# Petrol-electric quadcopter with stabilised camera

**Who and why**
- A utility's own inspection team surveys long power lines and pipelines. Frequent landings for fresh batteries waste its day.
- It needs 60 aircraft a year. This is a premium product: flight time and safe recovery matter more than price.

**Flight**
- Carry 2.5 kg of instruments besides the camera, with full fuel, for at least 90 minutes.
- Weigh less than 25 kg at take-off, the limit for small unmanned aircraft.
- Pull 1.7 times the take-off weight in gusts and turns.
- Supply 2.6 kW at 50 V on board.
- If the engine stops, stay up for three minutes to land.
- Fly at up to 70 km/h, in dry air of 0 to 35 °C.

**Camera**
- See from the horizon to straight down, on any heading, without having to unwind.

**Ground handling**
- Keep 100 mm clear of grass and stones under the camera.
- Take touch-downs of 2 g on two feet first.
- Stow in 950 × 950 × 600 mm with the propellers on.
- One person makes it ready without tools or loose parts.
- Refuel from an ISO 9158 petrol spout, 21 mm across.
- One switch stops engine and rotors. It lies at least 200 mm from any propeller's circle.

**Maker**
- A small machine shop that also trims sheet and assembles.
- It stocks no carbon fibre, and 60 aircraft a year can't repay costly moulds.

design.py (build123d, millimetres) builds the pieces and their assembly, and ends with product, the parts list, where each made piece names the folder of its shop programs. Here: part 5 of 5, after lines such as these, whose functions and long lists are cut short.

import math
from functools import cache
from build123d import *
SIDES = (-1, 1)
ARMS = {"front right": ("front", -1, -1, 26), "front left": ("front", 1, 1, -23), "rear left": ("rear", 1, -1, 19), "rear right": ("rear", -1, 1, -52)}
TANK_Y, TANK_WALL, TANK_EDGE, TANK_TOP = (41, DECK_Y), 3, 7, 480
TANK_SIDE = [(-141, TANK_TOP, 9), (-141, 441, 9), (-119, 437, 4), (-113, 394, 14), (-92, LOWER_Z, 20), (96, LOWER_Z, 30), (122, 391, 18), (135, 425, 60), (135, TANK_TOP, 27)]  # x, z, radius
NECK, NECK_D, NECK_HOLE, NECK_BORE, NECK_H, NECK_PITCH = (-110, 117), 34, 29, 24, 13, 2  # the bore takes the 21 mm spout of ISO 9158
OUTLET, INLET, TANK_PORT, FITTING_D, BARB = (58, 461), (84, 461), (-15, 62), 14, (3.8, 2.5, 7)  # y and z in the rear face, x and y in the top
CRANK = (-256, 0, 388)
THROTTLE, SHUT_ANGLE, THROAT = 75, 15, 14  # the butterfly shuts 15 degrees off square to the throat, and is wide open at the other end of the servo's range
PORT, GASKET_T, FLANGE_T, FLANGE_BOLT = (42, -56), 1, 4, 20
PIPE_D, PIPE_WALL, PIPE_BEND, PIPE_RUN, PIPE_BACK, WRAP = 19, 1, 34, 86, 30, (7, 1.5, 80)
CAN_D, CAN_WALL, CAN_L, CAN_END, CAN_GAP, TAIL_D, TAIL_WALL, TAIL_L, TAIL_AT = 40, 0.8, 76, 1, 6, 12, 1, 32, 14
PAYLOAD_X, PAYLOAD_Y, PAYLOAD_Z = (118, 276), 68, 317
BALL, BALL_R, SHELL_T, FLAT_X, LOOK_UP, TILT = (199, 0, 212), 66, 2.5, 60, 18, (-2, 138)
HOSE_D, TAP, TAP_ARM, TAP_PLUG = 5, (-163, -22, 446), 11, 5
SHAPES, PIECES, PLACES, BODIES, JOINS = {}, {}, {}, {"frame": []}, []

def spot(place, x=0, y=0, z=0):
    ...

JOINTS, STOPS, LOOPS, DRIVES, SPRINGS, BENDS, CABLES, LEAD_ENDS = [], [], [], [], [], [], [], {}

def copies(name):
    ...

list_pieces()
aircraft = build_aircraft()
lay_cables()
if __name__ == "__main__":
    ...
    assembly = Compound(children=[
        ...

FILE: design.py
        *copies("Tip liner"),  # Tip liner
        *copies("Shaft liner"),  # Shaft liner
        *copies("Edge trim"),  # Edge trim
        *copies("Shock cord left"),  # Shock cord left
        *copies("Shock cord right"),  # Shock cord right
        *copies("Tank outlet"),  # Tank outlet
        *copies("Air valve"),  # Air valve
        *copies("Level probe"),  # Level probe
        *copies("Probe grommet"),  # Probe grommet
        *copies("Tank pad"),  # Tank pad
        *copies("Bay trim"),  # Bay trim
        *copies("Cap vent"),  # Cap vent
        *copies("Pick-up"),  # Pick-up
        *copies("Fuel tap"),  # Fuel tap
        *copies("Tap lever"),  # Tap lever
        *copies("Fuel filter"),  # Fuel filter
        *copies("Fuel coupler"),  # Fuel coupler
        *copies("Coupler collet"),  # Coupler collet
        *copies("Ball stud"),  # Ball stud
        *copies("Stud socket"),  # Stud socket
        *copies("Crankcase"),  # Crankcase
        *copies("Cylinder"),  # Cylinder
        *copies("Engine shroud"),  # Engine shroud
        *copies("Crankshaft"),  # Crankshaft
        *copies("Fan flywheel"),  # Fan flywheel
        *copies("Connecting rod"),  # Connecting rod
        *copies("Piston"),  # Piston
        *copies("Main bearing"),  # Main bearing
        *copies("Crank seal"),  # Crank seal
        *copies("Spark plug"),  # Spark plug
        *copies("Plug cap"),  # Plug cap
        *copies("Carburettor"),  # Carburettor
        *copies("Throttle shaft"),  # Throttle shaft
        *copies("Throttle spring"),  # Throttle spring
        *copies("Air filter"),  # Air filter
        *copies("Generator stator"),  # Generator stator
        *copies("Generator bell"),  # Generator bell
        *copies("Parallel key"),  # Parallel key
        *copies("Exhaust gasket"),  # Exhaust gasket
        *copies("Hub washer"),  # Hub washer
        *copies("Servo case"),  # Servo case
        *copies("Servo horn"),  # Servo horn
        *copies("Servo grommet"),  # Servo grommet
        *copies("Servo eyelet"),  # Servo eyelet
        *copies("Throttle link"),  # Throttle link
        *copies("Link ball"),  # Link ball
        *copies("Isolator base"),  # Isolator base
        *copies("Isolator spring"),  # Isolator spring
        *copies("Isolator cap"),  # Isolator cap
        *copies("Header wrap"),  # Header wrap
        *copies("Pan stator"),  # Pan stator
        *copies("Pan rotor"),  # Pan rotor
        *copies("Tilt stator"),  # Tilt stator
        *copies("Tilt rotor"),  # Tilt rotor
        *copies("Slip ring"),  # Slip ring
        *copies("Slip ring rotor"),  # Slip ring rotor
        *copies("Ball plug"),  # Ball plug
        *copies("Gyro board"),  # Gyro board
        *copies("Slot seal"),  # Slot seal
        *copies("Damper"),  # Damper
        *copies("Idler outer ring"),  # Idler outer ring
        *copies("Idler inner ring"),  # Idler inner ring
        *copies("Idler spacer"),  # Idler spacer
        *copies("Camera"),  # Camera
        *copies("Window"),  # Window
        *copies("Yoke nut"),  # Yoke nut
        *copies("Speed controller"),  # Speed controller
        *copies("Autopilot"),  # Autopilot
        *copies("Converter"),  # Converter
        *copies("Radio"),  # Radio
        *copies("Video link"),  # Video link
        *copies("Main switch"),  # Main switch
        *copies("Fuse holder"),  # Fuse holder
        *copies("Plug"),  # Plug
        *copies("Micro plug"),  # Micro plug
        *copies("Generator plug"),  # Generator plug
        *copies("Phase plug"),  # Phase plug
        *copies("Supply plug"),  # Supply plug
        *copies("Pack plug"),  # Pack plug
        *copies("Whip"),  # Whip
        *copies("Video aerial"),  # Video aerial
        *copies("Cooling fan"),  # Cooling fan
        *copies("Satellite receiver"),  # Satellite receiver
        *copies("Rectifier"),  # Rectifier
        *copies("Battery pack"),  # Battery pack
        *copies("Pack pad"),  # Pack pad
        *copies("Pack cushion"),  # Pack cushion
        *copies("Pack strap"),  # Pack strap
        *copies("Kill switch"),  # Kill switch
        *copies("Switch nut"),  # Switch nut
        *copies("Pilot buffer"),  # Pilot buffer
        *copies("Board spacer"),  # Board spacer
        *copies("Shield spacer"),  # Shield spacer
        *copies("Lock nut M3"),  # Lock nut M3
        *copies("Lock nut M4"),  # Lock nut M4
        *copies("Cap screw M2.5x10"),  # Cap screw M2.5x10
        *copies("Button screw M3x6"),  # Button screw M3x6
        *copies("Button screw M3x8"),  # Button screw M3x8
        *copies("Button screw M4x8"),  # Button screw M4x8
        *copies("Button screw M3x16"),  # Button screw M3x16
        *copies("Countersunk screw M3x8"),  # Countersunk screw M3x8
        *copies("Countersunk screw M3x35"),  # Countersunk screw M3x35
        *copies("Countersunk screw M3x10"),  # Countersunk screw M3x10
        *copies("Cap screw M4x10"),  # Cap screw M4x10
        *copies("Button screw M3x10"),  # Button screw M3x10
        *copies("Cap screw M2.5x8"),  # Cap screw M2.5x8
        *copies("Button screw M4x10"),  # Button screw M4x10
        *copies("Button screw M2.5x8"),  # Button screw M2.5x8
        *copies("Cap screw M5x16"),  # Cap screw M5x16
        *copies("Countersunk screw M5x16"),  # Countersunk screw M5x16
        *copies("Button screw M3x14"),  # Button screw M3x14
        *copies("Cap screw M6x20"),  # Cap screw M6x20
        *copies("Button screw M4x20"),  # Button screw M4x20
        *copies("Button screw M2.5x12"),  # Button screw M2.5x12
        *copies("Cap screw M5x12"),  # Cap screw M5x12
        *copies("Cap screw M3x10"),  # Cap screw M3x10
        *copies("Countersunk screw M2.5x8"),  # Countersunk screw M2.5x8
        *copies("Set screw M3x5"),  # Set screw M3x5
        *copies("Cap screw M4x25"),  # Cap screw M4x25
        *copies("Countersunk screw M2.5x6"),  # Countersunk screw M2.5x6
        *copies("Tapping screw 2.9x9.5"),  # Tapping screw 2.9x9.5
        *copies("Button screw M2.5x5"),  # Button screw M2.5x5
        *copies("Countersunk screw M3x14"),  # Countersunk screw M3x14
        *copies("Cap screw M3x16"),  # Cap screw M3x16
    ])
    spin = lambda turns: {f"rotor {corner}": hand * 360 * turns for corner, (_, _, hand, _) in ARMS.items()}
    product = {
        "name": "Petrol-electric quadcopter with camera ball", "yearly": 60, "balances": True,
        "pieces": PIECES, "bodies": BODIES, "joins": JOINS, "joints": JOINTS, "stops": STOPS, "loops": LOOPS, "drives": DRIVES, "springs": SPRINGS, "bends": BENDS, "order": aircraft.steps,
        # 49.6 V bus: up to 52 A from the generator, by three 4 mm leads and their plug, the 100 A bridge, its plug and two 5 mm leads to the power board.
        # Two 6S packs in series, each on an anti-spark plug, add up to 60 A through the 100 A fuse, the main switch and 5 mm leads; they alone keep it aloft for about four minutes.
        # Rotor motors: 25 A rated and 47 A peak in the phases, from a 60 A controller each by three 3.5 mm leads, the fold's blades and the bullets; 13 A rated and 30 A peak from the bus; a signal lead from the autopilot
        # Flight converter, behind a 3 A fuse. 5 V, 5 A: autopilot (with satellite receiver and radio), control board, level probe, throttle servo (2 A peak). 12 V: cooling fan (0.5 A).
        # Payload converter, behind a 3 A fuse of its own. 5 V: the autopilot's second supply. 12 V, 5 A: video link, and from it the pan motor and, through the slip ring, the tilt motor, the camera and its gyro.
        # Both gimbal motors have their own driver and encoder. Pan, tilt and zoom commands come from the radio through the autopilot's turret lead.
        # The control board sets the throttle. It holds the bus at 49.6 V (4.13 V a cell, read to 0.4 %) and the packs' charge, which the main switch reports, under 9 A (2 C); over 45 C in a pack, at none.
        # It cranks the engine through the bridge, which reports the speed, and it passes the level in the right tank on to the autopilot.
        # Its relay earths the magneto at over 50.4 V, at over 12500 rpm (57 V unloaded), on command, and when it has no supply.
        # The kill switch stops all drives: one pole earths the magneto, and the other opens the main switch. There are no brakes.
        "cables": CABLES,
        "tools": [{"on": "Payload plate-1", "at": [BALL[0], 0, PAYLOAD_Z], "payload_kg": 2.5}],
        "show": [{"move": {"crank": 720, "servo": -THROTTLE / 2}, "seconds": 1},
                 {"move": {"crank": 2160, "servo": THROTTLE / 2, **spin(2), "tilt": 60}, "seconds": 1.5},
                 {"move": {"crank": 5040, "servo": 10, **spin(6), "pan": -180, "tilt": 110}, "seconds": 2, "steady": True},
                 {"move": {"crank": 7200, "servo": 0, **spin(9), "pan": -360, "tilt": 0}, "seconds": 1.5, "steady": True}],
        # 13.04 kg empty, and an estimated 0.8 kg for the camera turret
        "spec": {"grams": 13840, "volts": 50, "watts": 2600,
                 "loads": [{"on": f"Motor stator-{k}", "newtons": 85, "way": [0, 0, 1]} for k in (1, 3)],  # a rotor's share of 1.7 times the 20 kg at take-off
                 "flows": [{"of": "exhaust gas", "bar": 0.1, "in": spot(Pos(CRANK), PORT[0] + 2, 0, PORT[1]), "bore": 9,
                            "out": spot(Pos(CRANK), PORT[0] + GASKET_T + PIPE_RUN - CAN_GAP - CAN_END - CAN_L + TAIL_AT, 2 * PIPE_BEND + CAN_D / 2 + TAIL_L - 6, PORT[1])},
                           *[{"of": "petrol", "bar": 0, "in": [NECK[0], side * NECK[1], TANK_TOP], "out": [TANK_SIDE[0][0] - 8, side * OUTLET[0], OUTLET[1]], "bore": 2} for side in SIDES],
                           {"of": "petrol", "bar": 0, "in": spot(Pos(TAP), y=1 - TAP_ARM), "out": spot(Pos(TAP), y=TAP_ARM - 1), "open": {"tap": 0}, "shut": {"tap": 90}, "bore": 2}]},
    }
